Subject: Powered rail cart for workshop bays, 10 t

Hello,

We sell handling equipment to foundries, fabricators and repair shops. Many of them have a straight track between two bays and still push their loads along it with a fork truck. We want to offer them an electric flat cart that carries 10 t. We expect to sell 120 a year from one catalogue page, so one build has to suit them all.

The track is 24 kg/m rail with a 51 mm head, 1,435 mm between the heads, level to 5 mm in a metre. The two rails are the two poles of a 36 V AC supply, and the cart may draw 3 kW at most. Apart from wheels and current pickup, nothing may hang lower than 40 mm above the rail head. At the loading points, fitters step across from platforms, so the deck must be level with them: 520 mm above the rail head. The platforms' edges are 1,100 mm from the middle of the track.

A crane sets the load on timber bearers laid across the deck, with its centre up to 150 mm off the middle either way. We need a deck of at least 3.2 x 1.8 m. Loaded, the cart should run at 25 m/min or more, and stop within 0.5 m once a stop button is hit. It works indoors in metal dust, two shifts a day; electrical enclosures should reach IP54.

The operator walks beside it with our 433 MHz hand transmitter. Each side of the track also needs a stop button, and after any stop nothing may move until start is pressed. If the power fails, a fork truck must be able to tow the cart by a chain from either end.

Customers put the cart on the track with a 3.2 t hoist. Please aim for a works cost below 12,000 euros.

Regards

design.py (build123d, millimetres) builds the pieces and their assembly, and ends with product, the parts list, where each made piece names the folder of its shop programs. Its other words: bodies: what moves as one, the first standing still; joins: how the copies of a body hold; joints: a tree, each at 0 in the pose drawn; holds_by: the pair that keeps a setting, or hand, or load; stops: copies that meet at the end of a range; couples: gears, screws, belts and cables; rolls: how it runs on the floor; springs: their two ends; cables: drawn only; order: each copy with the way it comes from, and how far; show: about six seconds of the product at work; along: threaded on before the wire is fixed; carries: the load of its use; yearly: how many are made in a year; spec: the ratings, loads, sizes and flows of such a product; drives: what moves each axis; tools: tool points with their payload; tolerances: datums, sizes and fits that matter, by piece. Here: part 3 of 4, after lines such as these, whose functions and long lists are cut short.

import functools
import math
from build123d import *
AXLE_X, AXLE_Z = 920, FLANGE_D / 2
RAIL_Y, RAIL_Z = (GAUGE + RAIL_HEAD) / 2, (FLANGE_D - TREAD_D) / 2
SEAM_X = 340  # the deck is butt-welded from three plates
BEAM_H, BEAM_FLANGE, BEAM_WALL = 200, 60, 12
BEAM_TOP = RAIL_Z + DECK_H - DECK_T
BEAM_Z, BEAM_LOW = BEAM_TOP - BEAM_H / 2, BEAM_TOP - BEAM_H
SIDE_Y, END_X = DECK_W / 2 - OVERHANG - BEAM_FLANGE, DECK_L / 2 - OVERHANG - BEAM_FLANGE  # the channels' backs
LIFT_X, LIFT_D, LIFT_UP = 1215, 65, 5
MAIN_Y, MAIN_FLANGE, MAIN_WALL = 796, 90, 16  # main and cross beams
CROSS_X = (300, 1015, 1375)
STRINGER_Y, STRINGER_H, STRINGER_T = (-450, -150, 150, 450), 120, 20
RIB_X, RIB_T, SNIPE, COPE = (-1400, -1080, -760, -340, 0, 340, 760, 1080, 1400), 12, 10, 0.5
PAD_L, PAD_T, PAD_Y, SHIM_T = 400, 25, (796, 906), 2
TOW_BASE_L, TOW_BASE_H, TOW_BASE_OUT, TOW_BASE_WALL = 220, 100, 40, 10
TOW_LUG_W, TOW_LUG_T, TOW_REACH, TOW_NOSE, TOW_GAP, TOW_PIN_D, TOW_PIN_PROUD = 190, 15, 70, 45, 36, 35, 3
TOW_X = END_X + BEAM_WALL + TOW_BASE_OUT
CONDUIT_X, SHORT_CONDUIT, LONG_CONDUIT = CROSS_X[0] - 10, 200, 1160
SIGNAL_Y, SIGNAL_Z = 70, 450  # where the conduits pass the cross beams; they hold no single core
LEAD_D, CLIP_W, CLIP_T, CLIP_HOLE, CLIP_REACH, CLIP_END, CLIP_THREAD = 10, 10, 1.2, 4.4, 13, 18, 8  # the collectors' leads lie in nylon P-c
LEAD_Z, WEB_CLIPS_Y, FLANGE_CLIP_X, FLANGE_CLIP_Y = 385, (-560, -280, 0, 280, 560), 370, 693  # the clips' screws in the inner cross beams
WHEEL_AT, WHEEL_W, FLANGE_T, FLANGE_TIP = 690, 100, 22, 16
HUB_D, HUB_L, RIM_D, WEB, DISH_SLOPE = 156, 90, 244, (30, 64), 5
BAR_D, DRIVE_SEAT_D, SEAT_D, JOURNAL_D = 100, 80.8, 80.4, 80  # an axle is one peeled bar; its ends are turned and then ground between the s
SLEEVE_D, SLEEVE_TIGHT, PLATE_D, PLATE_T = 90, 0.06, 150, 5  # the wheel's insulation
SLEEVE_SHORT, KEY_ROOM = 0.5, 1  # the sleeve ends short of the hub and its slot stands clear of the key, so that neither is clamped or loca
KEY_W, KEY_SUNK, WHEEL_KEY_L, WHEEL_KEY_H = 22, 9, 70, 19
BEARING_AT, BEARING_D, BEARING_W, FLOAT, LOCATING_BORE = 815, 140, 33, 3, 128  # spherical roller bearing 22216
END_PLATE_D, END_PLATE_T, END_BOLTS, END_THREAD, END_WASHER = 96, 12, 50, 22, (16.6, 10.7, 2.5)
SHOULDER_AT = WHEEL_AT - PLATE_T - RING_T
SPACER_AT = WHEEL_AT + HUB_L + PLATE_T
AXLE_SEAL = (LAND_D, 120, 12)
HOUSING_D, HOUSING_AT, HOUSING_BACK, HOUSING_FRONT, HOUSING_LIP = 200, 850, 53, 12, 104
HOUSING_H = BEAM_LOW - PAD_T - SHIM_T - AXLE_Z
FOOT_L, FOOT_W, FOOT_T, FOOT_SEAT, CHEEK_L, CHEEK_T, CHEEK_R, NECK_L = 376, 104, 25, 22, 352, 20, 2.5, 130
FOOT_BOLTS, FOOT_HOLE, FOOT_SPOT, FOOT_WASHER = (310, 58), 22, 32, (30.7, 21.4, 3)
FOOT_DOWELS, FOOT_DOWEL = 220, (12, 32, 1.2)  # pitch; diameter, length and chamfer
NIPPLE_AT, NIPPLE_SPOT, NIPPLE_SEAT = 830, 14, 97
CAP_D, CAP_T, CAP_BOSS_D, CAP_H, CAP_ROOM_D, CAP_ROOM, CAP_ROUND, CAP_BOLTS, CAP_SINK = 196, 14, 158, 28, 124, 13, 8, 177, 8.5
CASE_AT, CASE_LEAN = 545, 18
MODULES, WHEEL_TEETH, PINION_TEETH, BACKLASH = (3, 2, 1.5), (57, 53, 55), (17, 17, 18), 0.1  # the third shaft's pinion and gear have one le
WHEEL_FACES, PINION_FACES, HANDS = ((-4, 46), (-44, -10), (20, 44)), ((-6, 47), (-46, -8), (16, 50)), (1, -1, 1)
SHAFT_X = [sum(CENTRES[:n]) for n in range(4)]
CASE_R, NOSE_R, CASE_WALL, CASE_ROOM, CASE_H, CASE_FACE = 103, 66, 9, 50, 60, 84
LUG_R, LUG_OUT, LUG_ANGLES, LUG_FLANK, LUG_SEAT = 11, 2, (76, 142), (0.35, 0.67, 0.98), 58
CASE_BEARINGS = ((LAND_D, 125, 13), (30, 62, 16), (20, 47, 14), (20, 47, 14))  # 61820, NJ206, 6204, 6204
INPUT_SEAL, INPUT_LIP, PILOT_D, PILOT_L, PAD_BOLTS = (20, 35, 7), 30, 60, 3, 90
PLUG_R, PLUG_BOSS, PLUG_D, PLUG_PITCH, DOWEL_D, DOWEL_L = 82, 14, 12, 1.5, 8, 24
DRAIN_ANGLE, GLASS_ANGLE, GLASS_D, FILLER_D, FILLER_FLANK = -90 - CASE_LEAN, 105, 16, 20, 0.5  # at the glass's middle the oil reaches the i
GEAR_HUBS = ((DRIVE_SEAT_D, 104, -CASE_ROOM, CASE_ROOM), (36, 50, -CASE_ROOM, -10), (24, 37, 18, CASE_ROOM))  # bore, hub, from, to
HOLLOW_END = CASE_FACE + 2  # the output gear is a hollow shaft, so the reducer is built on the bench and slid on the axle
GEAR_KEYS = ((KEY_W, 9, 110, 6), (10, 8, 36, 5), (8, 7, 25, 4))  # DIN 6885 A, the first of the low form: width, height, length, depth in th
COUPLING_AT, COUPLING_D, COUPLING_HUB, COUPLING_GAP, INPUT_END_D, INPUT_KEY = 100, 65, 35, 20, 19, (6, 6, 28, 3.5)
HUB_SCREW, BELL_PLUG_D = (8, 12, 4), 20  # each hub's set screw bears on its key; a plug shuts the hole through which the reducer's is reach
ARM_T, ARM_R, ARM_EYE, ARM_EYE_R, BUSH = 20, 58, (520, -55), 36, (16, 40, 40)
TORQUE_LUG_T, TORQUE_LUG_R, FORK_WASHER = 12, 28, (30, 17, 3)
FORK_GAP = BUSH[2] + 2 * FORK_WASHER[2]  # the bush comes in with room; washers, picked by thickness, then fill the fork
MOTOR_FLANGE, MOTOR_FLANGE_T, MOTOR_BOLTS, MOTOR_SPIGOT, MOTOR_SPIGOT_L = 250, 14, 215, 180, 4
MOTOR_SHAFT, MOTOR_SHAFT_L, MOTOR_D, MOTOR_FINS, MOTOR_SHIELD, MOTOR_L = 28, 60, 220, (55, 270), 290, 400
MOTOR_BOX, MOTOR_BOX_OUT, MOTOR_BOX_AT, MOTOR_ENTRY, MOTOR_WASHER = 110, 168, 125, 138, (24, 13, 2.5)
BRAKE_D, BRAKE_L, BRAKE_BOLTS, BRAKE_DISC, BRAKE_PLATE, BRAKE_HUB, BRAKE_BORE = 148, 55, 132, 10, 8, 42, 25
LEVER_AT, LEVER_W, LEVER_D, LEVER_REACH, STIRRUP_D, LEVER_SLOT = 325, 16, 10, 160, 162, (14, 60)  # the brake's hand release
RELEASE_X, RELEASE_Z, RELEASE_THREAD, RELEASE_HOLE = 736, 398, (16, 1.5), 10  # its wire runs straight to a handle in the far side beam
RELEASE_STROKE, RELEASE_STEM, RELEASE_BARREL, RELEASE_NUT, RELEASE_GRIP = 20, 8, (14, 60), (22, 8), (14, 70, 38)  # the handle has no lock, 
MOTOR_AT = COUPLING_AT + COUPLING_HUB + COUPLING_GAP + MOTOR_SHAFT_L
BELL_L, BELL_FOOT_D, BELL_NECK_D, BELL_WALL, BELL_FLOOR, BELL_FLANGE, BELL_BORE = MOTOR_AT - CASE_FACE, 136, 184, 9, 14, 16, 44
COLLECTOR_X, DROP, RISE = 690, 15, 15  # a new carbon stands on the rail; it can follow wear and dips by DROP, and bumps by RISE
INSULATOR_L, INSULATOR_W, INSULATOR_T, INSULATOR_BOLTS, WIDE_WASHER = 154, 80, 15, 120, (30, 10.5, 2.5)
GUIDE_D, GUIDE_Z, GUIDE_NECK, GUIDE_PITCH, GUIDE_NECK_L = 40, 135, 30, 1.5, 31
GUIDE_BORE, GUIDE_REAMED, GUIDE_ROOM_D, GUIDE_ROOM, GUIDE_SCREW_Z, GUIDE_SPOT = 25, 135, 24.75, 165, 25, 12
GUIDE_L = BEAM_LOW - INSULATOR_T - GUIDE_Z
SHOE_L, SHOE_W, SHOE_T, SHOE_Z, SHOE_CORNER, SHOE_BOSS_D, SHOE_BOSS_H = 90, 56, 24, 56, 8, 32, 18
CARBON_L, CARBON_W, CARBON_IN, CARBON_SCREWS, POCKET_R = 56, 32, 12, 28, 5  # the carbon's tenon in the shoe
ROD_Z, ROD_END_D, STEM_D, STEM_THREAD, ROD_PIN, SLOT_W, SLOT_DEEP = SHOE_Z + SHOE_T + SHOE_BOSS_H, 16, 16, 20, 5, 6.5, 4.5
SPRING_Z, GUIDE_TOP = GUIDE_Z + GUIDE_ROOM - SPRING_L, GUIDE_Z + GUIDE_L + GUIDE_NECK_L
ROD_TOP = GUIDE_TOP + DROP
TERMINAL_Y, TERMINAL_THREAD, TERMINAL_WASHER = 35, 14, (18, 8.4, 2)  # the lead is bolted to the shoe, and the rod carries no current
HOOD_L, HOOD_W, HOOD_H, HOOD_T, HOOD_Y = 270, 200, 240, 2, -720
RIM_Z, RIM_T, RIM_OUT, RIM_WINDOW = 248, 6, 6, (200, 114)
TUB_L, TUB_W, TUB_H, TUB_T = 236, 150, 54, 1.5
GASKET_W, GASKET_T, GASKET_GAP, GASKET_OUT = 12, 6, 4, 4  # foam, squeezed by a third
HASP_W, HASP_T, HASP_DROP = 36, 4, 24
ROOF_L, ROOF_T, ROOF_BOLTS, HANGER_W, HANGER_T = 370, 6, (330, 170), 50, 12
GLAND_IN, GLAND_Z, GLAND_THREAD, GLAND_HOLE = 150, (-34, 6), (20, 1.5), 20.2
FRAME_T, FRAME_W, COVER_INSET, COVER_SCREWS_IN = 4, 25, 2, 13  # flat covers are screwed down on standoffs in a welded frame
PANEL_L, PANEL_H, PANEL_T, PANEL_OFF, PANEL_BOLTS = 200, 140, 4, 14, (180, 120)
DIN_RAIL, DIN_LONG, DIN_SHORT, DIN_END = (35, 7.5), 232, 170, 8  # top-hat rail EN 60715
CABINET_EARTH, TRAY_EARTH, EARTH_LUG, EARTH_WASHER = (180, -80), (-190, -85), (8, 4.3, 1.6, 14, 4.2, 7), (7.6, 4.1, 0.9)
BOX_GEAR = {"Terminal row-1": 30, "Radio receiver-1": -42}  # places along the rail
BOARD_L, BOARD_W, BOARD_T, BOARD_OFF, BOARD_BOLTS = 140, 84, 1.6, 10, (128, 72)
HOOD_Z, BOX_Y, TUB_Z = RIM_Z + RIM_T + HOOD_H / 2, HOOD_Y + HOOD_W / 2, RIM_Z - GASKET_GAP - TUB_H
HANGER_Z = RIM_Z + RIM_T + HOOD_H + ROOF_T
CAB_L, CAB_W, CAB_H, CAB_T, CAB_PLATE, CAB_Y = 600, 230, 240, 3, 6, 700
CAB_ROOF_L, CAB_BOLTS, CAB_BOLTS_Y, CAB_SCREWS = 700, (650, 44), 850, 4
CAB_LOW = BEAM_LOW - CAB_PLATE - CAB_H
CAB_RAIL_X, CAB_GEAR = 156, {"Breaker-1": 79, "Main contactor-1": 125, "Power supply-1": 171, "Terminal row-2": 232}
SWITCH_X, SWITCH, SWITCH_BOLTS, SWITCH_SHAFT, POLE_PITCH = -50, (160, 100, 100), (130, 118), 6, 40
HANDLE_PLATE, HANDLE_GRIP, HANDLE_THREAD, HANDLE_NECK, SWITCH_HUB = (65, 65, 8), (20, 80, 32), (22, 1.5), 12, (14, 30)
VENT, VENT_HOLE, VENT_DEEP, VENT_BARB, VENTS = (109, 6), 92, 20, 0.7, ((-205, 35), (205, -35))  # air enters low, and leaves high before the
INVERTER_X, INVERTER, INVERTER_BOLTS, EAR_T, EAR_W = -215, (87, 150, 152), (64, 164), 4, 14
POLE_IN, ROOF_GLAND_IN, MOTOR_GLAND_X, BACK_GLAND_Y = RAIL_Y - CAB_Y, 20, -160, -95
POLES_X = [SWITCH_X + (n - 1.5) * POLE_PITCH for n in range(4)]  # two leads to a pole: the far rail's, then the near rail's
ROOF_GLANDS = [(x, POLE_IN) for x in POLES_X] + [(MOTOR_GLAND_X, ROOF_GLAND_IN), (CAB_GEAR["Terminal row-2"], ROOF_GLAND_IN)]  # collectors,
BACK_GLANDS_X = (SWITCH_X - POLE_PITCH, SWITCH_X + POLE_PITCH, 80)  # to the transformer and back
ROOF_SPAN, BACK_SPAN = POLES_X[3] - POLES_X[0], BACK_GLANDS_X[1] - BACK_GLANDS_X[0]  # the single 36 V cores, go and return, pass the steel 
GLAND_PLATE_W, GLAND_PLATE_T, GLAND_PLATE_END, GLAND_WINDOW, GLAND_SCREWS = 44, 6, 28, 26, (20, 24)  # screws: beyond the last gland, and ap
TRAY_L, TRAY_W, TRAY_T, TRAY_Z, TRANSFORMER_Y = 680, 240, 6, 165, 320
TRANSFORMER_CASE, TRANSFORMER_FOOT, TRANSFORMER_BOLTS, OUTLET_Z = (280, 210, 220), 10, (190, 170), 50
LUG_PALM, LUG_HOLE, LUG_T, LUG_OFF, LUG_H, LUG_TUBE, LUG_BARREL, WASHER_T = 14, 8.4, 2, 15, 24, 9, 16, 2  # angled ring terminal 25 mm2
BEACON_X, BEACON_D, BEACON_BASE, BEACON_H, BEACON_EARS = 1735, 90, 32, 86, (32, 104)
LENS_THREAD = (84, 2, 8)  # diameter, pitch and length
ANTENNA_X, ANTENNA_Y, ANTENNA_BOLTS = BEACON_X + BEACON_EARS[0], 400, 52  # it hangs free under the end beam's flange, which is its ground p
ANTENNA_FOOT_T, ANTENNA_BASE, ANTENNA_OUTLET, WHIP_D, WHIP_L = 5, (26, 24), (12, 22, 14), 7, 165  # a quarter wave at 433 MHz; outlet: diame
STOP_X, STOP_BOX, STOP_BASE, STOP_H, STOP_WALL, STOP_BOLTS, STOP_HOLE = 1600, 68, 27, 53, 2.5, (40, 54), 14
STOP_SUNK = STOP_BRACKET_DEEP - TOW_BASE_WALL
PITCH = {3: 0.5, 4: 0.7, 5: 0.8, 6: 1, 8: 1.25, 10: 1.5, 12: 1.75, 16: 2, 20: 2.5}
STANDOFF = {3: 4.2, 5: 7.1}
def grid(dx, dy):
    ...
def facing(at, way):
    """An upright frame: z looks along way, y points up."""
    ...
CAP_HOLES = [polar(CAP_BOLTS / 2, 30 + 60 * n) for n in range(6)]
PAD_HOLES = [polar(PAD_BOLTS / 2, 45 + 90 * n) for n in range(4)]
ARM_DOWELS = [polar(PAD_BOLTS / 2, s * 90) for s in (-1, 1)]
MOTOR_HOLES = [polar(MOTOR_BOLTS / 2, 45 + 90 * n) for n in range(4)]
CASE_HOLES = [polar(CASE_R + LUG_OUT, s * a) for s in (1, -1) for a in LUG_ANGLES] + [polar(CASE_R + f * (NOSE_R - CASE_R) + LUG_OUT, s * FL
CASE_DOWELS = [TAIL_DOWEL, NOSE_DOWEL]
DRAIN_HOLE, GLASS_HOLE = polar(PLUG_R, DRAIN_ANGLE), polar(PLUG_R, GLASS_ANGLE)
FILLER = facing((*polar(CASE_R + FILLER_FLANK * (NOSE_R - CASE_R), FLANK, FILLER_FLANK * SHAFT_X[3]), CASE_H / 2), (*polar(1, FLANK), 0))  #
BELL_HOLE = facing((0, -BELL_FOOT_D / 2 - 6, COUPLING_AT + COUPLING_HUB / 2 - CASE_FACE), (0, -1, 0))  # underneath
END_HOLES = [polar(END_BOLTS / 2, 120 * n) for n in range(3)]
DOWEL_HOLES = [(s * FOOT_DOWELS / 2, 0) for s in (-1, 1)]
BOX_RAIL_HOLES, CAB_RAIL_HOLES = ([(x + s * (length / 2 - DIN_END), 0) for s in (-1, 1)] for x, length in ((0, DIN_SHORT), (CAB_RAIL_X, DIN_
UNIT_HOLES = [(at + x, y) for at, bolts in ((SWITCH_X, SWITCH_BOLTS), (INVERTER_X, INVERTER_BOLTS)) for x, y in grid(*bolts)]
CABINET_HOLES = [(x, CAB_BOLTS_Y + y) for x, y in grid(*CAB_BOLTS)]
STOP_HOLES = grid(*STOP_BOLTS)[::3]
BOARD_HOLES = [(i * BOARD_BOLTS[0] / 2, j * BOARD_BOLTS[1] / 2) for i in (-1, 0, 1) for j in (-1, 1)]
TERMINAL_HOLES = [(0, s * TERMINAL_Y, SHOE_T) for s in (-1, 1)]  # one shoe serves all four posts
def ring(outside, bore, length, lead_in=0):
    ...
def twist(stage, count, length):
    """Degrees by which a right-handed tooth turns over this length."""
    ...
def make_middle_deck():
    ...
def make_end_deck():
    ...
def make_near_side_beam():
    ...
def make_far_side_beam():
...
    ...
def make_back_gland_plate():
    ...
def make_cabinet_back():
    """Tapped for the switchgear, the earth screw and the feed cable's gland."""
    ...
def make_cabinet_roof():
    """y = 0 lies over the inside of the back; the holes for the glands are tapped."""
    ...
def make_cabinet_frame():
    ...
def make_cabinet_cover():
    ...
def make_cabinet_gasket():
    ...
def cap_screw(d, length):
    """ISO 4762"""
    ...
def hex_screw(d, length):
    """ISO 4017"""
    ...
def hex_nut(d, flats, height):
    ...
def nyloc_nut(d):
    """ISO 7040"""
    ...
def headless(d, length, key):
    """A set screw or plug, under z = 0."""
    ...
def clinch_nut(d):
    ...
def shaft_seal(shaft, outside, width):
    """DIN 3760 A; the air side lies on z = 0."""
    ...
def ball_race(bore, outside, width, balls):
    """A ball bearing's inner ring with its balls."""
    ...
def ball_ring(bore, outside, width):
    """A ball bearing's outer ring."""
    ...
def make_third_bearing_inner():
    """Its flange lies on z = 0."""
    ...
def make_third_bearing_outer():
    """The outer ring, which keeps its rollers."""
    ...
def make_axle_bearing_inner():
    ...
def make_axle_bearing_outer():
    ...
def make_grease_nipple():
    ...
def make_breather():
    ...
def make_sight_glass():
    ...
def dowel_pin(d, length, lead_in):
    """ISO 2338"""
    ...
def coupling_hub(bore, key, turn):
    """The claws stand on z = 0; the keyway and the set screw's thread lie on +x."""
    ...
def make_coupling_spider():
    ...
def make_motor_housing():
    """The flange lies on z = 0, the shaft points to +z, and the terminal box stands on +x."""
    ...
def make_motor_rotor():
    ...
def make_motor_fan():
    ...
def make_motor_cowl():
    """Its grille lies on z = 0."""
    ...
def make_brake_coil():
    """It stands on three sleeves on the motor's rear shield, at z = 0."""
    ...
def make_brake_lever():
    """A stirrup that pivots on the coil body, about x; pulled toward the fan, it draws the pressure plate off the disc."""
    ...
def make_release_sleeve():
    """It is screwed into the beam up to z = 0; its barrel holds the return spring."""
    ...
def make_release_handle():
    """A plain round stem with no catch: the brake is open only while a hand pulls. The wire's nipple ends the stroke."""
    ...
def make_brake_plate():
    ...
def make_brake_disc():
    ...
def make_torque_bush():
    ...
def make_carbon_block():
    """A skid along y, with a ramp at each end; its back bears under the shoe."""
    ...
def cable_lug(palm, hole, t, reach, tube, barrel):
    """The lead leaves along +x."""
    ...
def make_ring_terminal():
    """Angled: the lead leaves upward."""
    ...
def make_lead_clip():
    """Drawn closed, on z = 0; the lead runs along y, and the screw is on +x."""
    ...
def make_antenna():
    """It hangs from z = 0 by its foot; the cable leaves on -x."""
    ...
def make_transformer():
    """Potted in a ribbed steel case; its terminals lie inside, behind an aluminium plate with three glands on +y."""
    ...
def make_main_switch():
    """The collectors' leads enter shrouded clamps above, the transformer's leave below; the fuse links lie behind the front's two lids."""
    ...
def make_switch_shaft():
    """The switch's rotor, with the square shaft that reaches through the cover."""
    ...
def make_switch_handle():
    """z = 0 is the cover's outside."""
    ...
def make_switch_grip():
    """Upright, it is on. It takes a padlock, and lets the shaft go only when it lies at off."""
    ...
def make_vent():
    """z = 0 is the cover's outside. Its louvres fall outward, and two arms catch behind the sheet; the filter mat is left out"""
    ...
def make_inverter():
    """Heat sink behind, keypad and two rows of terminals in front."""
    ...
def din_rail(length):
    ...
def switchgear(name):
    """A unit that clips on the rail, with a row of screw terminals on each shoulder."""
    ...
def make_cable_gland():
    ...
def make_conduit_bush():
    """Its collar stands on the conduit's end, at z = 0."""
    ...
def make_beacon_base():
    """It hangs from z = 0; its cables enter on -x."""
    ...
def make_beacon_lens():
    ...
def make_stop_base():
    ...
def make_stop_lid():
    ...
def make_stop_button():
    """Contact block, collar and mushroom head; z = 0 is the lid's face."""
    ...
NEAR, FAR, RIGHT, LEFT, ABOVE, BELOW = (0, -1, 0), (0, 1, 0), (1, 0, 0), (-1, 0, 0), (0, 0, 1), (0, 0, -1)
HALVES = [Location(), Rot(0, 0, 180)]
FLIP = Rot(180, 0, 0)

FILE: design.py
ENDS = [facing((x, 0, AXLE_Z), way) for x in (-AXLE_X, AXLE_X) for way in (NEAR, FAR)]  # idle near, idle far, driven near, driven far
HUBS = [end * half for end, half in zip(ENDS, HALVES * 2)]  # an axle's keyways lie in one line
FEET = [end * Pos(0, HOUSING_H, HOUSING_AT) * Rot(-90, 0, 180) for end in ENDS]  # z up, y outward
POSTS = [Pos(x, s * RAIL_Y) * Rot(0, 0, -s * 90) for x in (-COLLECTOR_X, COLLECTOR_X) for s in (-1, 1)]  # x inward
CASE = facing((AXLE_X, -CASE_AT, AXLE_Z), FAR) * Rot(0, 0, CASE_LEAN)
MOTOR = CASE * Pos(SHAFT_X[3], 0, MOTOR_AT) * FLIP
LEVER = MOTOR * Pos(0, 0, -LEVER_AT) * FLIP
RELEASE = facing((RELEASE_X, SIDE_Y + BEAM_WALL, RELEASE_Z), FAR)
EYE = (CASE * Pos(*ARM_EYE, -CASE_FACE - ARM_T / 2)).position
HOOD = facing((0, HOOD_Y, HOOD_Z), FAR)
PANEL = HOOD * Pos(0, 0, PANEL_OFF + PANEL_T)
TUB = Pos(0, BOX_Y, TUB_Z)
TRANSFORMER = Pos(0, TRANSFORMER_Y, TRAY_Z + TRAY_T)
CABINET = facing((0, CAB_Y, CAB_LOW + CAB_H / 2), FAR)  # on the inside of its back
STOPS = [half * facing((STOP_X, STOP_SUNK - SIDE_Y, BEAM_Z), NEAR) for half in HALVES]  # near, far
FRAMES = [HOOD * Pos(0, 0, HOOD_W), CABINET * Pos(0, 0, CAB_W)]
COVERS = [frame * Pos(0, 0, FRAME_T + GASKET_GAP) for frame in FRAMES]
HANDLE = COVERS[1] * Pos(SWITCH_X, 0, CAB_T)
GEAR = {name: frame * Pos(x, 0) for frame, units in ((PANEL, BOX_GEAR), (CABINET, CAB_GEAR)) for name, x in units.items()}
ANTENNA = Pos(ANTENNA_X, ANTENNA_Y, BEAM_LOW)
EARTHS = [CABINET * Pos(*CABINET_EARTH), TRANSFORMER * Pos(*TRAY_EARTH)]  # both faces are left bare
GLANDS = [HOOD * at for at in hood_glands()]  # right high, left low, left high, right low
STOP_GLANDS = [at for half, stop in zip(HALVES, STOPS) for at in (half * facing((STOP_X, -MAIN_Y, BEAM_Z), FAR), stop * Pos(0, 0, -TOW_BASE_WALL) * FLIP)]  # in the main beam, then in the bracket
ROOF_TOP, BACK_OUT = CABINET * Pos(0, CAB_H / 2 + CAB_PLATE) * Rot(-90, 0, 0), CABINET * Pos(0, BACK_GLAND_Y, -CAB_PLATE) * FLIP
GLAND_PLATES = [(ROOF_TOP * Pos(SWITCH_X, -POLE_IN), ROOF_SPAN), (BACK_OUT * Pos(SWITCH_X, 0), BACK_SPAN)]
CABINET_GLANDS = [*[ROOF_TOP * Pos(x, -z, GLAND_PLATE_T * (x in POLES_X)) for x, z in ROOF_GLANDS], *[BACK_OUT * Pos(x, 0, GLAND_PLATE_T * (n < 2)) for n, x in enumerate(BACK_GLANDS_X)]]
COVER_FIXINGS = [(frame * Pos(x, y), t) for frame, size, t in zip(FRAMES, ((HOOD_L, HOOD_H, 2), (CAB_L, CAB_H, CAB_SCREWS)), (HOOD_T, CAB_T)) for x, y in cover_holes(*size)]
HASPS = [Pos(0, BOX_Y) * half * facing((0, -TUB_W / 2, RIM_Z - HASP_DROP), NEAR) for half in HALVES]
INSULATOR_FIXINGS = [post * Pos(0, s * INSULATOR_BOLTS / 2, BEAM_LOW - INSULATOR_T) * FLIP for post in POSTS for s in (-1, 1)]
SHORT_CONDUITS = [facing((CONDUIT_X, -SIGNAL_Y, SIGNAL_Z), RIGHT)]
LONG_CONDUITS = [half * facing((CONDUIT_X, SIGNAL_Y, SIGNAL_Z), RIGHT) for half in HALVES]
CONDUITS = {"Short conduit": (SHORT_CONDUITS, SHORT_CONDUIT), "Long conduit": (LONG_CONDUITS, LONG_CONDUIT)}
MOUTHS = [(f"{name}-{n}", at * end) for name, (places, length) in CONDUITS.items() for n, at in enumerate(places, 1) for end in (FLIP, Pos(0, 0, length))]  # z looks out of the conduit
COLLECTOR_LUGS = [post * Pos(0, 0, SHOE_Z) * Pos(TERMINAL_HOLES[post.position.X * post.position.Y < 0]) for post in POSTS]  # on the end away from the wheel
FLANGE_CLIPS = [Location(Plane((sx * FLANGE_CLIP_X, sy * FLANGE_CLIP_Y - CLIP_REACH, BEAM_LOW), x_dir=FAR, z_dir=BELOW)) for sx in (-1, 1) for sy in (-1, 1)]  # one for each post
WEB_CLIPS = [[Location(Plane((s * CROSS_X[0], y, LEAD_Z - CLIP_REACH), x_dir=ABOVE, z_dir=(-s, 0, 0))) for y in WEB_CLIPS_Y] for s in (-1, 1)]  # the near rail's two leads cross the cart
CLIPS = FLANGE_CLIPS + WEB_CLIPS[0] + WEB_CLIPS[1]


def shaft_turns():
    """The angle of each shaft at which its pinion meshes with the gear before it; the input's key faces the hole in the bell."""
    turns = [180 - CASE_LEAN]
    for n, (wheel, pinion) in enumerate(zip(WHEEL_TEETH, PINION_TEETH)):
        tooth = turns[n] - HANDS[n] * twist(n, wheel, WHEEL_FACES[n][0])
        turns.append(180 + (180 - wheel * tooth) / pinion - HANDS[n] * twist(n, pinion, PINION_FACES[n][0]))
    return [*turns[:3], math.remainder(turns[3] + 90, 360 / PINION_TEETH[2]) - 90]


SHAFTS = [CASE * Pos(x, 0, 0) * Rot(0, 0, turn) for x, turn in zip(SHAFT_X, shaft_turns())]
ROTOR = SHAFTS[3] * Pos(0, 0, MOTOR_AT) * FLIP
SEATS = [[CASE * side * Pos(x, 0, CASE_ROOM) for side in (Location(), FLIP)] for x in SHAFT_X]
HUB_SCREWS = [SHAFTS[3] * Pos(INPUT_END_D / 2 - INPUT_KEY[3] + INPUT_KEY[1], 0, COUPLING_AT + COUPLING_HUB / 2), ROTOR * Pos(MOTOR_SHAFT / 2 + 3, 0, MOTOR_SHAFT_L - COUPLING_HUB / 2)]  # on the keys' backs


def keyed(shaft, d, depth, z):
    """Where a key lies in a keyway on +x."""
    return shaft * Pos(d / 2 - depth, 0, z) * Rot(0, 90, 0)


if __name__ == "__main__":
    end_deck, main_beam, inner_cross_beam, cross_beam = make_end_deck(), make_main_beam(), make_inner_cross_beam(), make_cross_beam()
    middle_stringer, long_stringer, short_stringer, rib, doubler = make_middle_stringer(), make_long_stringer(), make_short_stringer(), make_rib(), make_doubler()
    pad, shim, bracket, torque_lug, hanger = make_housing_pad(), make_shim(), make_collector_bracket(), make_torque_lug(), make_box_hanger()
    tow_base, tow_lug, tow_pin = make_tow_base(), make_tow_lug(), make_tow_pin()
    long_conduit, stop_bracket, lead_clip = make_long_conduit(), make_stop_bracket(), make_lead_clip()
    end_plate, wheel, sleeve, side_plate, wheel_key = make_end_plate(), make_wheel(), make_insulating_sleeve(), make_insulating_plate(), make_insulating_key()
    end_screw = hex_screw(10, 35)
    thrust_ring, spacer, locating_ring, housing, cap = make_thrust_ring(), make_wheel_spacer(), make_locating_ring(), make_bearing_housing(), make_bearing_cap()
    roller_inner, roller_outer, axle_seal, nipple = make_axle_bearing_inner(), make_axle_bearing_outer(), shaft_seal(*AXLE_SEAL), make_grease_nipple()
    output_inner, third_inner, small_inner = ball_race(*CASE_BEARINGS[0], 30), make_third_bearing_inner(), ball_race(*CASE_BEARINGS[2], 8)
    output_outer, third_outer, small_outer = ball_ring(*CASE_BEARINGS[0]), make_third_bearing_outer(), ball_ring(*CASE_BEARINGS[2])
    insulator, guide, rod, shoe, spring, carbon = make_collector_insulator(), make_collector_guide(), make_collector_rod(), make_collector_shoe(), make_collector_spring(), make_carbon_block()

    bush, hasp, gland, dowel, foot_dowel = make_conduit_bush(), make_hasp(), make_cable_gland(), dowel_pin(DOWEL_D, DOWEL_L, 0.8), dowel_pin(*FOOT_DOWEL)
    lead_lug, earth_lug, motor_nut, hub_screw, terminal_row = make_ring_terminal(), cable_lug(*EARTH_LUG), nyloc_nut(12), headless(*HUB_SCREW), switchgear("Terminal row")
    beacon_base, beacon_lens, stop_base, stop_lid, stop_button, vent = make_beacon_base(), make_beacon_lens(), make_stop_base(), make_stop_lid(), make_stop_button(), make_vent()
    screw, nut, plain, clinch, set_screw = functools.cache(cap_screw), functools.cache(hex_nut), functools.cache(ring), clinch_nut(6), headless(6, 10, 3)

    assembly = Compound(children=[
        Pos(0, 0, BEAM_TOP) * make_middle_deck(),  # Middle deck-1
        *[half * Pos(SEAM_X, 0, BEAM_TOP) * end_deck for half in HALVES],  # End deck
        facing((0, -SIDE_Y, BEAM_Z), NEAR) * make_near_side_beam(),  # Near side beam-1
        facing((0, SIDE_Y, BEAM_Z), FAR) * make_far_side_beam(),  # Far side beam-1
        facing((-END_X, 0, BEAM_Z), LEFT) * make_end_beam(),  # End beam-1
        facing((END_X, 0, BEAM_Z), RIGHT) * make_antenna_end_beam(),  # Antenna end beam-1
        *[half * facing((0, -MAIN_Y, BEAM_Z), NEAR) * main_beam for half in HALVES],  # Main beam
        *[half * facing((CROSS_X[0], 0, BEAM_Z), RIGHT) * inner_cross_beam for half in HALVES],  # Inner cross beam
        *[half * facing((x, 0, BEAM_Z), RIGHT) * cross_beam for half in HALVES for x in CROSS_X[1:]],  # Cross beam
        *[facing((-CROSS_X[0], y + STRINGER_T / 2, BEAM_TOP), NEAR) * middle_stringer for y in STRINGER_Y],  # Middle stringer
        *[half * facing((CROSS_X[0] + MAIN_WALL, y + STRINGER_T / 2, BEAM_TOP), NEAR) * long_stringer for half in HALVES for y in STRINGER_Y],  # Long stringer
        *[half * facing((x + MAIN_WALL, y + STRINGER_T / 2, BEAM_TOP), NEAR) * short_stringer for half in HALVES for x in CROSS_X[1:] for y in STRINGER_Y],  # Short stringer
        *[half * facing((x + RIB_T / 2, -MAIN_Y - MAIN_WALL, BEAM_Z), LEFT) * rib for half in HALVES for x in RIB_X],  # Rib
        *[half * facing((x, -SIDE_Y, BEAM_Z + LIFT_UP), FAR) * doubler for half in HALVES for x in (-LIFT_X, LIFT_X)],  # Doubler
        *[at * Pos(0, 0, -TOW_BASE_WALL) * stop_bracket for at in STOPS],  # Stop bracket
        *[foot * Pos(0, 0, SHIM_T) * pad for foot in FEET],  # Housing pad
        *[half * facing((TOW_X, 0, BEAM_Z), LEFT) * tow_base for half in HALVES],  # Tow base
        *[half * Pos(TOW_X, 0, BEAM_Z + z) * Rot(0, 0, -90) * tow_lug for half in HALVES for z in (-TOW_GAP / 2 - TOW_LUG_T, TOW_GAP / 2)],  # Tow lug
        *[half * Pos(TOW_X + TOW_REACH, 0, BEAM_Z) * tow_pin for half in HALVES],  # Tow pin
        SHORT_CONDUITS[0] * make_short_conduit(),  # Short conduit-1
        *[at * long_conduit for at in LONG_CONDUITS],  # Long conduit
        *[at * bush for _, at in MOUTHS],  # Conduit bush
        *[post * Pos(0, 0, BEAM_LOW) * Rot(0, 0, 90) * bracket for post in POSTS],  # Collector bracket
        *[facing(EYE + (0, y, 0), NEAR) * torque_lug for y in (-FORK_GAP / 2, FORK_GAP / 2 + TORQUE_LUG_T)],  # Torque lug
        *[Pos(0, BOX_Y + s * ROOF_BOLTS[1] / 2, HANGER_Z) * hanger for s in (-1, 1)],  # Box hanger
        Pos(0, TRANSFORMER_Y, TRAY_Z) * make_transformer_tray(),  # Transformer tray-1

        ENDS[0] * make_idle_axle(),  # Idle axle-1
        ENDS[2] * make_drive_axle(),  # Drive axle-1
        ENDS[2] * Pos(0, 0, CASE_AT + HOLLOW_END) * make_short_tube(),  # Short tube-1
        *[end * Pos(0, 0, SHOULDER_AT) * thrust_ring for end in ENDS],  # Thrust ring
        *[end * Pos(0, 0, at) * side_plate for at in (WHEEL_AT - PLATE_T, WHEEL_AT + HUB_L) for end in ENDS],  # Insulating plate
        *[hub * Pos(0, 0, WHEEL_AT + SLEEVE_SHORT) * sleeve for hub in HUBS],  # Insulating sleeve
        *[keyed(hub * half, SEAT_D, KEY_SUNK, WHEEL_AT + HUB_L / 2) * wheel_key for half in HALVES for hub in HUBS],  # Insulating key
        *[hub * Pos(0, 0, WHEEL_AT) * wheel for hub in HUBS],  # Wheel
        *[end * Pos(0, 0, SPACER_AT) * spacer for end in ENDS],  # Wheel spacer
        *[end * Pos(0, 0, BEARING_AT) * roller_inner for end in ENDS],  # Axle bearing inner
        *[end * Pos(0, 0, BEARING_AT) * roller_outer for end in ENDS],  # Axle bearing outer
        *[hub * Pos(0, 0, BEARING_AT + BEARING_W) * end_plate for hub in HUBS],  # End plate
        *[hub * Pos(x, y, BEARING_AT + BEARING_W + END_PLATE_T) * plain(*END_WASHER) for hub in HUBS for x, y in END_HOLES],  # End washer
        *[hub * Pos(x, y, BEARING_AT + BEARING_W + END_PLATE_T + END_WASHER[2]) * end_screw for hub in HUBS for x, y in END_HOLES],  # End screw
        *[end * Pos(0, 0, at) * locating_ring for end in ENDS[::2] for at in (BEARING_AT - FLOAT, BEARING_AT + BEARING_W)],  # Locating ring
        *[end * Pos(0, 0, BEARING_AT - FLOAT - AXLE_SEAL[2]) * axle_seal for end in ENDS],  # Axle seal
        *[end * Pos(0, 0, HOUSING_AT) * housing for end in ENDS],  # Bearing housing
        *[end * Pos(0, 0, HOUSING_AT + HOUSING_FRONT) * cap for end in ENDS],  # Bearing cap
        *[end * Pos(x, y, HOUSING_AT + HOUSING_FRONT + CAP_T - CAP_SINK) * screw(8, 20) for end in ENDS for x, y in CAP_HOLES],  # Cap screw
        *[end * Pos(NIPPLE_SEAT, 0, NIPPLE_AT) * Rot(0, 90, 0) * nipple for end in ENDS],  # Grease nipple
        *[foot * Pos(x, y, -FOOT_DOWEL[1] / 2) * foot_dowel for foot in FEET for x, y in DOWEL_HOLES],  # Foot dowel
        *[foot * shim for foot in FEET],  # Shim
        *[foot * Pos(x, y, -FOOT_SEAT) * FLIP * plain(*FOOT_WASHER) for foot in FEET for x, y in grid(*FOOT_BOLTS)],  # Foot washer
        *[foot * Pos(x, y, -FOOT_SEAT - FOOT_WASHER[2]) * FLIP * screw(20, 50) for foot in FEET for x, y in grid(*FOOT_BOLTS)],  # Foot screw

        CASE * make_inner_case(),  # Inner case-1
        CASE * FLIP * make_outer_case(),  # Outer case-1
        *[CASE * side * Pos(0, 0, CASE_FACE) * FLIP * axle_seal for side in (Location(), FLIP)],  # Axle seal
        CASE * Pos(SHAFT_X[3], 0, CASE_FACE - PILOT_L - 1) * FLIP * shaft_seal(*INPUT_SEAL),  # Input seal-1
        *[CASE * Pos(x, y, -DOWEL_L / 2) * dowel for x, y in CASE_DOWELS],  # Dowel
        *[CASE * Pos(SHAFT_X[3] + x, y, -CASE_FACE - DOWEL_L / 2) * dowel for x, y in ARM_DOWELS],  # Dowel
        *[CASE * FLIP * Pos(x, y, LUG_SEAT) * screw(8, 75) for x, y in CASE_HOLES],  # Case screw
        CASE * Pos(*DRAIN_HOLE, CASE_FACE) * headless(PLUG_D, 10, 6),  # Drain plug-1
        CASE * Pos(*GLASS_HOLE, CASE_FACE) * make_sight_glass(),  # Sight glass-1
        CASE * FILLER * make_breather(),  # Breather-1
        SHAFTS[0] * make_output_gear(),  # Output gear-1
        SHAFTS[1] * make_third_shaft(),  # Third shaft-1
        SHAFTS[1] * make_third_gear(),  # Third gear-1
        SHAFTS[2] * make_second_shaft(),  # Second shaft-1
        SHAFTS[2] * make_second_gear(),  # Second gear-1
        SHAFTS[3] * make_input_shaft(),  # Input shaft-1
        keyed(SHAFTS[0], GEAR_HUBS[0][0], GEAR_KEYS[0][3], hub_middle(0)) * parallel_key(*GEAR_KEYS[0][:3]),  # Output key-1
        keyed(SHAFTS[1], GEAR_HUBS[1][0], GEAR_KEYS[1][3], hub_middle(1)) * parallel_key(*GEAR_KEYS[1][:3]),  # Third key-1
        keyed(SHAFTS[2], GEAR_HUBS[2][0], GEAR_KEYS[2][3], hub_middle(2)) * parallel_key(*GEAR_KEYS[2][:3]),  # Second key-1
        keyed(SHAFTS[3], INPUT_END_D, INPUT_KEY[3], COUPLING_AT + COUPLING_HUB / 2) * parallel_key(*INPUT_KEY[:3]),  # Input key-1
        *[seat * output_inner for seat in SEATS[0]],  # Output bearing inner
        *[seat * output_outer for seat in SEATS[0]],  # Output bearing outer
        *[seat * third_inner for seat in SEATS[1]],  # Third bearing inner
        *[seat * third_outer for seat in SEATS[1]],  # Third bearing outer
        *[seat * small_inner for seat in SEATS[2] + SEATS[3]],  # Small bearing inner
        *[seat * small_outer for seat in SEATS[2] + SEATS[3]],  # Small bearing outer
        CASE * Pos(SHAFT_X[3], 0, -CASE_FACE - ARM_T) * make_torque_arm(),  # Torque arm-1
        *[CASE * Pos(SHAFT_X[3] + x, y, -CASE_FACE - ARM_T) * FLIP * screw(10, 35) for x, y in PAD_HOLES],  # Arm screw
        facing(EYE + (0, BUSH[2] / 2, 0), NEAR) * make_torque_bush(),  # Torque bush-1
        *[facing(EYE + (0, s * BUSH[2] / 2, 0), (0, s, 0)) * plain(*FORK_WASHER) for s in (-1, 1)],  # Fork washer
        facing(EYE + (0, FORK_GAP / 2 + TORQUE_LUG_T, 0), FAR) * screw(16, 100),  # Torque bolt-1
        facing(EYE - (0, FORK_GAP / 2 + TORQUE_LUG_T, 0), NEAR) * nyloc_nut(16),  # Torque nut-1

        SHAFTS[3] * Pos(0, 0, COUPLING_AT + COUPLING_HUB) * coupling_hub(INPUT_END_D, INPUT_KEY[0], 0),  # Reducer hub-1
        SHAFTS[3] * Pos(0, 0, COUPLING_AT + COUPLING_HUB) * make_coupling_spider(),  # Coupling spider-1
        ROTOR * Pos(0, 0, MOTOR_SHAFT_L) * coupling_hub(MOTOR_SHAFT, 8, 45),  # Motor hub-1
        *[at * Rot(0, 90, 0) * Pos(0, 0, HUB_SCREW[1]) * hub_screw for at in HUB_SCREWS],  # Hub screw
        CASE * Pos(SHAFT_X[3], 0, CASE_FACE) * make_motor_bell(),  # Motor bell-1
        CASE * Pos(SHAFT_X[3], 0, CASE_FACE) * BELL_HOLE * headless(BELL_PLUG_D, 10, 10),  # Bell plug-1
        *[CASE * Pos(SHAFT_X[3] + x, y, CASE_FACE + BELL_FLOOR - 2) * screw(10, 30) for x, y in PAD_HOLES],  # Bell screw
        MOTOR * make_motor_housing(),  # Motor housing-1
        ROTOR * make_motor_rotor(),  # Motor rotor-1
        MOTOR * Pos(0, 0, -MOTOR_SHIELD) * FLIP * make_brake_coil(),  # Brake coil-1
        LEVER * make_brake_lever(),  # Brake lever-1
        RELEASE * make_release_sleeve(),  # Release sleeve-1
        RELEASE * make_release_handle(),  # Release handle-1
        MOTOR * Pos(0, 0, -MOTOR_SHIELD - BRAKE_DISC) * FLIP * make_brake_plate(),  # Brake plate-1
        ROTOR * Pos(0, 0, -MOTOR_SHIELD) * FLIP * make_brake_disc(),  # Brake disc-1
        ROTOR * Pos(0, 0, 15 - MOTOR_L) * make_motor_fan(),  # Motor fan-1
        MOTOR * Pos(0, 0, -MOTOR_L) * make_motor_cowl(),  # Motor cowl-1
        *[MOTOR * Pos(x, y, BELL_FLANGE - 2) * screw(12, 50) for x, y in MOTOR_HOLES],  # Motor screw
        *[MOTOR * Pos(x, y, -MOTOR_FLANGE_T) * FLIP * plain(*MOTOR_WASHER) for x, y in MOTOR_HOLES],  # Motor washer
        *[MOTOR * Pos(x, y, -MOTOR_FLANGE_T - MOTOR_WASHER[2]) * FLIP * motor_nut for x, y in MOTOR_HOLES],  # Motor nut

        *[post * Pos(0, 0, BEAM_LOW - INSULATOR_T) * Rot(0, 0, 90) * insulator for post in POSTS],  # Collector insulator
        *[at * plain(*WIDE_WASHER) for at in INSULATOR_FIXINGS],  # Insulator washer
        *[at * Pos(0, 0, WIDE_WASHER[2]) * screw(10, 30) for at in INSULATOR_FIXINGS],  # Insulator screw
        *[post * Pos(0, 0, GUIDE_Z) * guide for post in POSTS],  # Collector guide
        *[post * Pos(0, 0, BEAM_LOW) * nut(GUIDE_NECK, 46, 15) for post in POSTS],  # Guide nut
        *[post * Pos(GUIDE_D / 2 - 1, 0, GUIDE_Z + GUIDE_SCREW_Z) * Rot(0, 90, 0) * screw(6, 10) for post in POSTS],  # Guide screw
        *[post * Pos(0, 0, ROD_Z) * rod for post in POSTS],  # Collector rod
        *[post * Pos(0, 0, SPRING_Z) * spring for post in POSTS],  # Collector spring
        *[post * Pos(0, 0, SHOE_Z) * shoe for post in POSTS],  # Collector shoe
        *[post * Pos(-14, 0, ROD_Z + 1 - SHOE_BOSS_H / 2) * Rot(0, 90, 0) * plain(ROD_PIN, 3, 28) for post in POSTS],  # Shoe pin
        *[post * Pos(0, 0, RAIL_Z) * carbon for post in POSTS],  # Carbon block
        *[post * Pos(CARBON_W / 2 + 10, s * CARBON_SCREWS / 2, SHOE_Z + CARBON_IN / 2) * Rot(0, 90, 0) * set_screw for post in POSTS for s in (-1, 1)],  # Carbon screw
        *[post * Pos(0, 0, ROD_TOP) * plain(20, 10.5, WASHER_T) for post in POSTS],  # Stop washer
        *[post * Pos(0, 0, ROD_TOP + WASHER_T) * screw(10, 16) for post in POSTS],  # Rod screw
        *[lug * lead_lug for lug in COLLECTOR_LUGS],  # Ring terminal
        *[lug * Pos(0, 0, LUG_T) * plain(*TERMINAL_WASHER) for lug in COLLECTOR_LUGS],  # Terminal washer
        *[lug * Pos(0, 0, LUG_T + TERMINAL_WASHER[2]) * screw(8, 16) for lug in COLLECTOR_LUGS],  # Terminal screw
        *[at * lead_clip for at in CLIPS],  # Lead clip
        *[at * Pos(CLIP_REACH, 0, 2 * CLIP_T) * screw(4, 8) for at in CLIPS],  # Clip screw
        TRANSFORMER * make_transformer(),  # Transformer-1
        *[TRANSFORMER * Pos(x, y, -TRAY_T) * FLIP * screw(10, 16) for x, y in grid(*TRANSFORMER_BOLTS)],  # Transformer screw
        *[at * earth_lug for at in EARTHS],  # Earth lug
        *[at * Pos(0, 0, EARTH_LUG[2]) * plain(*EARTH_WASHER) for at in EARTHS],  # Earth washer
        *[at * Pos(0, 0, EARTH_LUG[2] + EARTH_WASHER[2]) * screw(4, 8) for at in EARTHS],  # Earth screw

        HOOD * make_box_hood(),  # Box hood-1
        FRAMES[0] * make_box_frame(),  # Box frame-1
        COVERS[0] * make_box_cover(),  # Box cover-1
        COVERS[0] * FLIP * make_cover_gasket(),  # Cover gasket-1
        Pos(0, BOX_Y, RIM_Z) * make_box_rim(),  # Box rim-1
        Pos(0, BOX_Y, HANGER_Z - ROOF_T) * make_box_roof(),  # Box roof-1
        *[Pos(x, BOX_Y + y, HANGER_Z - ROOF_T) * FLIP * screw(8, 16) for x, y in grid(*ROOF_BOLTS)],  # Roof screw
        *[at * plain(STANDOFF[5], 5, FRAME_T + GASKET_GAP) for at, _ in COVER_FIXINGS],  # Cover standoff
        *[at * Pos(0, 0, FRAME_T + GASKET_GAP + t) * screw(5, 10) for at, t in COVER_FIXINGS],  # Cover screw
        *[at * gland for at in GLANDS + STOP_GLANDS + CABINET_GLANDS],  # Cable gland
        *[at * Pos(0, 0, -HOOD_T) * FLIP * nut(20, 26, 6) for at in GLANDS],  # Gland nut
        *[HOOD * Pos(x, y) * plain(STANDOFF[5], 5, PANEL_OFF) for x, y in grid(*PANEL_BOLTS)],  # Plate standoff
        PANEL * Pos(0, 0, -PANEL_T) * make_mounting_plate(),  # Mounting plate-1
        *[PANEL * Pos(x, y) * screw(5, 10) for x, y in grid(*PANEL_BOLTS)],  # Plate screw
        PANEL * din_rail(DIN_SHORT),  # Box rail-1
        *[frame * Pos(x, y, 1) * screw(4, 6) for frame, holes in ((PANEL, BOX_RAIL_HOLES), (CABINET, CAB_RAIL_HOLES)) for x, y in holes],  # Rail screw
        *[GEAR[f"Terminal row-{n}"] * terminal_row for n in (1, 2)],  # Terminal row
        GEAR["Radio receiver-1"] * switchgear("Radio receiver"),  # Radio receiver-1
        *[at * hasp for at in HASPS],  # Hasp
        *[at * Pos(0, 0, -TUB_T) * FLIP * clinch for at in HASPS],  # Hasp nut
        *[at * Pos(0, 0, HASP_T) * screw(6, 10) for at in HASPS],  # Hasp screw
        Pos(0, BOX_Y, RIM_Z) * FLIP * make_tub_gasket(),  # Tub gasket-1
        TUB * make_box_tub(),  # Box tub-1
        *[TUB * Pos(x, y) * plain(STANDOFF[3], 3, BOARD_OFF) for x, y in BOARD_HOLES],  # Board standoff
        TUB * Pos(0, 0, BOARD_OFF) * make_control_board(),  # Control board-1
        *[TUB * Pos(x, y, BOARD_OFF + BOARD_T) * screw(3, 6) for x, y in BOARD_HOLES],  # Board screw

        Pos(0, CAB_Y + CAB_W / 2, CAB_LOW) * make_cabinet_shell(),  # Cabinet shell-1
        CABINET * Pos(0, 0, -CAB_PLATE) * make_cabinet_back(),  # Cabinet back-1
        Pos(0, CAB_Y, CAB_LOW + CAB_H) * make_cabinet_roof(),  # Cabinet roof-1
        GLAND_PLATES[0][0] * make_roof_gland_plate(),  # Roof gland plate-1
        GLAND_PLATES[1][0] * make_back_gland_plate(),  # Back gland plate-1
        *[at * Pos(x, y, GLAND_PLATE_T) * screw(5, 12) for at, span in GLAND_PLATES for x, y in gland_screws(span)],  # Gland plate screw
        FRAMES[1] * make_cabinet_frame(),  # Cabinet frame-1
        COVERS[1] * make_cabinet_cover(),  # Cabinet cover-1
        COVERS[1] * FLIP * make_cabinet_gasket(),  # Cabinet gasket-1
        *[Pos(x, y, CAB_LOW + CAB_H) * FLIP * screw(10, 20) for x, y in CABINET_HOLES],  # Cabinet screw
        CABINET * Pos(SWITCH_X, 0) * make_main_switch(),  # Main switch-1
        CABINET * Pos(SWITCH_X, 0) * make_switch_shaft(),  # Switch shaft-1
        HANDLE * make_switch_handle(),  # Switch handle-1
        HANDLE * make_switch_grip(),  # Switch grip-1
        COVERS[1] * Pos(SWITCH_X, 0) * FLIP * nut(HANDLE_THREAD[0], 30, 6),  # Handle nut-1
        *[COVERS[1] * Pos(x, y, CAB_T) * vent for x, y in VENTS],  # Vent
        CABINET * Pos(INVERTER_X, 0) * make_inverter(),  # Inverter-1
        *[CABINET * Pos(x, y, EAR_T) * screw(5, 10) for x, y in UNIT_HOLES],  # Unit screw
        CABINET * Pos(CAB_RAIL_X, 0) * din_rail(DIN_LONG),  # Cabinet rail-1
        GEAR["Breaker-1"] * switchgear("Breaker"),  # Breaker-1
        GEAR["Main contactor-1"] * switchgear("Main contactor"),  # Main contactor-1
        GEAR["Power supply-1"] * switchgear("Power supply"),  # Power supply-1

        *[half * Pos(BEACON_X, 0, BEAM_LOW) * beacon_base for half in HALVES],  # Beacon base
        *[half * Pos(BEACON_X, 0, BEAM_LOW - BEACON_BASE) * beacon_lens for half in HALVES],  # Beacon lens
        *[half * Pos(BEACON_X + BEACON_EARS[0], s * BEACON_EARS[1] / 2, BEAM_LOW - 5) * FLIP * screw(6, 16) for half in HALVES for s in (-1, 1)],  # Beacon screw
        ANTENNA * make_antenna(),  # Antenna-1
        *[ANTENNA * Pos(0, s * ANTENNA_BOLTS / 2, -ANTENNA_FOOT_T) * FLIP * screw(6, 16) for s in (-1, 1)],  # Antenna screw
        *[at * stop_base for at in STOPS],  # Stop base
        *[at * Pos(0, 0, STOP_H) * FLIP * stop_lid for at in STOPS],  # Stop lid
        *[at * Pos(0, 0, STOP_H) * stop_button for at in STOPS],  # Stop button
        *[at * Pos(x, y, STOP_WALL) * screw(4, 12) for at in STOPS for x, y in STOP_HOLES],  # Stop screw
    ])


# ---- The product

def copies(name, first, last=None):
    return [f"{name}-{n}" for n in range(first, (last or first) + 1)]


def made(name, material, finish, **more):
    return {name: {"folder": name.lower().replace(" ", "_"), "material": material, "finish": finish, **more}}

def bought(name, what, material=None, finish=None, grams=None, **more):
    return {name: {key: value for key, value in dict(bought=what, material=material, finish=finish, grams=grams, **more).items() if value}}


def thread(male, d, pitch, z0, z1, x=0, y=0):
    return {"male": male, "d": d, "pitch": pitch, "from": [x, y, z0], "to": [x, y, z1]}


def put(names, way=None, travel=100):
    return {"put": [names] if isinstance(names, str) else names, **({"from": list(way), "travel": travel} if way else {})}


def turned_in(names, way):
    """Up into a bay of the frame, then sideways to its place."""
    return {"put": names, "path": [[60 * v for v in way], [0, 0, -400]]}


def aside(name, *steps):
    return {"group": name, "steps": list(steps)}


def group(name, way, travel, *steps):
    return [aside(name, *steps), put("@" + name, way, travel)]


def along(frame, way=ABOVE):
    """A direction of a frame, in the cart's axes."""
    return list((frame * Pos(*way)).position - frame.position)


def via(frame, at, way, body="frame"):
    return [body, list((frame * Pos(*at)).position), along(frame, way)]


STEEL, YELLOW, BLACK = "mild steel S235", "#d99a06 paint", "#1d1918 paint"
MOTOR_NAME = "brake motor IEC 112M B5, 2.2 kW, 940 rpm, 380 V three-phase, IP54, with spring-applied brake 32 N m, 24 V 40 W, and self-returning hand release"
RELEASE_NAME = f"spring-return T-handle, non-locking, with 3 mm pull wire, {RELEASE_STROKE} stroke, M16x1.5"
COUPLING_NAME = "jaw coupling 28/38, 95 N m, bores 19 and 28"
BEACON_NAME, STOP_NAME = "LED beacon with sounder, 24 V 5 W, 90 dB", "emergency stop station 68 x 68, 40 mm head, 1 NC, 240 V 3 A"
SWITCH_NAME, HANDLE_NAME = "fuse switch-disconnector, 2 poles with double clamps, fuse links 125 A, with shaft", "door-coupling rotary handle, padlockable, IP65, for a 6 mm shaft"
HUB_THREAD = lambda bore: [{"male": False, "d": HUB_SCREW[0], "pitch": PITCH[HUB_SCREW[0]], "from": [COUPLING_D / 2, 0, -COUPLING_HUB / 2], "to": [bore / 2 + 3.2, 0, -COUPLING_HUB / 2]}]

PIECES = {}
for name in ("Middle deck", "End deck", "Near side beam", "Far side beam", "End beam", "Antenna end beam", "Main beam", "Inner cross beam", "Cross beam", "Middle stringer", "Long stringer", "Short stringer", "Rib", "Doubler", "Stop bracket",
             "Tow base", "Tow lug", "Tow pin", "Short conduit", "Long conduit", "Collector bracket", "Box hanger", "Transformer tray"):
    PIECES |= made(name, STEEL, YELLOW)
for name in ("Housing pad", "Torque lug", "Torque arm", "Box rim", "Box roof", "Box frame", "Hasp", "Cabinet back", "Cabinet roof", "Cabinet frame"):
    PIECES |= made(name, STEEL, BLACK)
for name in ("Output gear", "Third gear", "Second gear", "Third shaft", "Second shaft", "Input shaft"):
    PIECES |= made(name, "case-hardening steel 16MnCr5", "steel")
for name in ("Roof gland plate", "Back gland plate"):
    PIECES |= made(name, "aluminium 5052-H32", "aluminium")
for name in ("Short tube", "Thrust ring", "Wheel spacer"):
    PIECES |= made(name, "steel C45", "blackened steel")
for name in ("Insulating sleeve", "Insulating plate", "Insulating key", "Collector insulator"):
    PIECES |= made(name, "phenolic laminate", "#3a2416 plastic")
for name in ("Inner case", "Outer case", "Motor bell", "Bearing cap"):
    PIECES |= made(name, "cast iron", BLACK)
# Screws with no lock washer or locking nut are set with thread locker, which also seals the threads through the box's walls.
for name, size in {"Cap screw": "M8x20", "Foot screw": "M20x50", "Case screw": "M8x75", "Arm screw": "M10x35", "Torque bolt": "M16x100", "Bell screw": "M10x30", "Motor screw": "M12x50",
                   "Insulator screw": "M10x30", "Guide screw": "M6x10", "Transformer screw": "M10x16", "Rod screw": "M10x16", "Roof screw": "M8x16", "Cabinet screw": "M10x20"}.items():
    PIECES |= bought(name, "ISO4762 " + size, finish="blackened steel")
for name, size in {"Cover screw": "M5x10", "Unit screw": "M5x10", "Earth screw": "M4x8", "Plate screw": "M5x10", "Rail screw": "M4x6", "Hasp screw": "M6x10", "Board screw": "M3x6", "Beacon screw": "M6x16", "Stop screw": "M4x12",
                   "Terminal screw": "M8x16", "Clip screw": "M4x8", "Gland plate screw": "M5x12", "Antenna screw": "M6x16"}.items():
    PIECES |= bought(name, "ISO4762 " + size)
for name, (width, height, length, _) in zip(("Output key", "Third key", "Second key", "Input key"), (*GEAR_KEYS, INPUT_KEY)):
    PIECES |= bought(name, f"parallel key DIN6885 A {width} x {height} x {length}, steel C45", "steel C45", "bright steel")
for name, what, inner, outer in (("Axle bearing", "spherical roller bearing 22216, 80 x 140 x 33, 236 kN", 1260, 840), ("Output bearing", "ball bearing 61820, 100 x 125 x 13", 186, 124),
                                 ("Third bearing", "cylindrical roller bearing NJ206 C3, 30 x 62 x 16, separable", 55, 145), ("Small bearing", "ball bearing 6204, 20 x 47 x 14", 64, 42)):
    PIECES |= bought(name + " inner", what, "bearing steel 100Cr6", "steel", inner) | bought(name + " outer", what, "bearing steel 100Cr6", "steel", outer)
for name, what, finish, grams in (("Main switch", SWITCH_NAME, "dark grey plastic", 1430),
                                  ("Breaker", "circuit breaker, 2 poles, 400 V 16 A", "white plastic", 250),
                                  ("Main contactor", "contactor 400 V 25 A with auxiliary contact, coil 24 V DC 5 W with varistor", "dark grey plastic", 520),
                                  ("Inverter", "vector frequency inverter 400 V 4 kW, rated 2.2 kW on one phase, with motor protection, brake relay and built-in brake resistor", "dark grey plastic", 1700),
                                  ("Power supply", "rail power supply, 180 to 550 V AC in, regulated 24 V DC 5 A out, short-circuit proof", "light grey plastic", 650),
                                  ("Terminal row", "terminal block, 15 ways with earth, 500 V 24 A", "light grey plastic", 140),
                                  ("Radio receiver", "industrial radio remote receiver with monitored stop relay and start, forward and reverse relays, 24 V 2 W", "blue plastic", 160)):
    PIECES |= bought(name, what, "PA6 V0", finish, grams)
PIECES |= (
    made("Shim", "steel DC01", "blackened steel") | made("Locating ring", "steel DC01", "steel")
    | made("Idle axle", "alloy steel 42CrMo4", BLACK) | made("Drive axle", "alloy steel 42CrMo4", BLACK)  # quenched and tempered as sold
    | made("End plate", STEEL, "blackened steel")
    | made("Wheel", "alloy steel 42CrMo4", BLACK)
    | made("Bearing housing", "ductile iron", BLACK)
    | made("Collector guide", "steel C45", BLACK, threads=[thread(True, GUIDE_NECK, GUIDE_PITCH, GUIDE_L + GUIDE_NECK_L, GUIDE_L + 10)])
    | made("Collector rod", "brass C360", "tin")
    | made("Collector shoe", "brass C360", "brass") | made("Collector spring", "spring steel", "steel")
    | made("Box hood", "steel DC01", "#2a2622 paint") | made("Box cover", "steel DC01", "#2a2622 paint") | made("Box tub", "steel DC01", "#77756c paint")
    | made("Cabinet shell", "steel DC01", BLACK) | made("Cabinet cover", "steel DC01", BLACK)
    | made("Tub gasket", "foam", "black rubber") | made("Cover gasket", "foam", "black rubber") | made("Cabinet gasket", "foam", "black rubber")  # closed-cell EPDM
    | made("Mounting plate", "galvanised steel DX51D", "zinc steel") | made("Control board", "FR4", "green")
    | bought("End screw", "ISO4017 M10x35", finish="blackened steel")  # class 8.8; its low head clears the cap over the far bearing's whole float
    | bought("End washer", "wedge-lock washer pair M10, 10.7 x 16.6 x 2.5", "steel C45", "zinc steel", 2.2)
    | bought("Axle seal", "rotary shaft seal 100 x 120 x 12, type A, nbr", "rubber NBR", "black rubber", 85)
    | bought("Input seal", "rotary shaft seal 20 x 35 x 7, type A, nbr", "rubber NBR", "black rubber", 9)
    | bought("Grease nipple", "straight cone-head lubricator, M8 x 1", "zinc steel", "zinc steel", 4.4, threads=[thread(True, 8, 1, -5.5, 0)])
    | bought("Drain plug", "taper screw plug DIN906 M12x1.5, steel, hexagon socket 6", STEEL, "blackened steel", 7, threads=[thread(True, PLUG_D, PLUG_PITCH, 0, -10)])
    | bought("Bell plug", "headless screw plug M20x1.5, nylon, hexagon socket 10", "PA6", "black plastic", 3, threads=[thread(True, BELL_PLUG_D, PLUG_PITCH, 0, -10)])
    | bought("Breather", "breather and filler plug M20x1.5, taper thread", "brass C360", "brass", 85, threads=[thread(True, FILLER_D, PLUG_PITCH, 0, -10)])
    | bought("Sight glass", "oil sight glass M16x1.5, with seal", "brass C360", "brass", 25, threads=[thread(True, GLASS_D, PLUG_PITCH, 0, -10)])
    | bought("Dowel", "ISO2338 8x24") | bought("Torque nut", "ISO7040 M16") | bought("Motor nut", "ISO7040 M12") | bought("Motor washer", "ISO7089 M12") | bought("Fork washer", "ISO7089 M16")
    | bought("Foot dowel", "ISO2338 12x32") | bought("Foot washer", "wedge-lock washer pair M20, 21.4 x 30.7 x 3", "steel C45", "zinc steel", 9)
    | bought("Earth lug", "bare ring terminal 2.5 mm2, M4", "copper, tinned", "tin", 1.2) | bought("Earth washer", "spring lock washer M4, DIN 127 B, 4.1 x 7.6 x 0.9", "zinc steel", "zinc steel", 0.2)
    | bought("Switch handle", HANDLE_NAME, "PA6", "yellow plastic", 40, threads=[thread(True, *HANDLE_THREAD, 0, -HANDLE_NECK)])
    | bought("Switch grip", HANDLE_NAME, "PA6", "red plastic", 50) | bought("Switch shaft", SWITCH_NAME, STEEL, "zinc steel", 70)
    | bought("Vent", "snap-in louvred filter grille 109 x 109 for a 92 x 92 cut-out, with mat, IP54", "ABS", "black plastic", 60)
    | bought("Handle nut", "panel nut M22 x 1.5, nylon", "PA6", "black plastic", 3, threads=[thread(False, *HANDLE_THREAD, 0, 6)])
    | bought("Release sleeve", RELEASE_NAME, "zinc steel", "zinc steel", 70, threads=[thread(True, *RELEASE_THREAD, 0, -20)]) | bought("Release handle", RELEASE_NAME, "zinc steel", "red plastic", 80)
    | bought("Antenna", "flexible quarter-wave whip antenna 433 MHz, screw-on foot, with 3 m of 7 mm coaxial cable", "TPU", "black plastic", 60)
    | bought("Torque bush", "rubber-metal bush 16 x 40 x 40", STEEL, "black rubber", 160)
    | bought("Reducer hub", COUPLING_NAME, "steel C45", "steel", 950, threads=HUB_THREAD(INPUT_END_D)) | bought("Motor hub", COUPLING_NAME, "steel C45", "steel", 860, threads=HUB_THREAD(MOTOR_SHAFT))
    | bought("Coupling spider", COUPLING_NAME, "TPU", "red plastic", 35) | bought("Hub screw", "ISO4026 M8x12")
    | bought("Motor housing", MOTOR_NAME, "cast iron", BLACK, 31000) | bought("Motor rotor", MOTOR_NAME, "steel C45", "steel", 12500)
    | bought("Motor fan", MOTOR_NAME, "PP", "black plastic", 120) | bought("Motor cowl", MOTOR_NAME, "steel DC01", BLACK, 1100)
    | bought("Brake coil", MOTOR_NAME, STEEL, "zinc steel", 3400) | bought("Brake plate", MOTOR_NAME, STEEL, "steel", 950) | bought("Brake disc", MOTOR_NAME, STEEL, "dark grey paint", 420)
    | bought("Brake lever", MOTOR_NAME, STEEL, "zinc steel", 230)
    | bought("Guide nut", "thin nut ISO8675 M30x1.5", STEEL, "zinc steel", 110, threads=[thread(False, GUIDE_NECK, GUIDE_PITCH, 0, 15)])
    | bought("Shoe pin", "roll pin 5 x 28", "spring steel", "steel", 2.6)
    | bought("Carbon block", "copper-graphite collector skid 120 x 32 x 48, with ramps, 150 A", "copper graphite", "#4a4644 plastic", 460)
    | bought("Carbon screw", "ISO4026 M6x10") | bought("Stop washer", "ISO7089 M10")
    | bought("Ring terminal", "bare ring terminal 25 mm2, M8, angled 90 degrees", "copper, tinned", "tin", 7)
    | bought("Terminal washer", "conical spring washer DIN 6796 M8, 8.4 x 18 x 2", "spring steel", "zinc steel", 3)
    | bought("Lead clip", "nylon P-clip 10 mm, 10 wide, M4, black", "PA6", "black plastic", 0.85)
    | bought("Transformer", "transformer 4 kVA, 36 V to 400 V, potted in a steel case with an aluminium gland plate, IP54", "electrical steel M400-50A", "dark grey paint", 55000,
             threads=[thread(False, 10, PITCH[10], 0, TRANSFORMER_FOOT + 4, x, y) for x, y in grid(*TRANSFORMER_BOLTS)])
    | bought("Cover standoff", f"STANDOFF M5x{FRAME_T + GASKET_GAP}") | bought("Hasp nut", "CLINCH M6") | bought("Plate standoff", f"STANDOFF M5x{PANEL_OFF}") | bought("Board standoff", f"STANDOFF M3x{BOARD_OFF}")
    | bought("Cable gland", "cable gland M20 x 1.5, cable 7 to 13 mm, nylon, IP68", "PA6", "black plastic", 13, threads=[thread(True, *GLAND_THREAD, 0, -9)])
    | bought("Gland nut", "gland lock nut M20 x 1.5, nylon", "PA6", "black plastic", 2, threads=[thread(False, *GLAND_THREAD, 0, 6)])
    | bought("Cabinet rail", f"top-hat rail 35 x 7.5 x {DIN_LONG}", "galvanised steel DX51D", "zinc steel") | bought("Box rail", f"top-hat rail 35 x 7.5 x {DIN_SHORT}", "galvanised steel DX51D", "zinc steel")
    | bought("Beacon base", BEACON_NAME, "ABS", "black plastic", 260, threads=[thread(True, *LENS_THREAD[:2], -BEACON_BASE, -BEACON_BASE - LENS_THREAD[2])])
    | bought("Beacon lens", BEACON_NAME, "PC", "#c8481e plastic", 70, threads=[thread(False, *LENS_THREAD[:2], 0, -LENS_THREAD[2])])
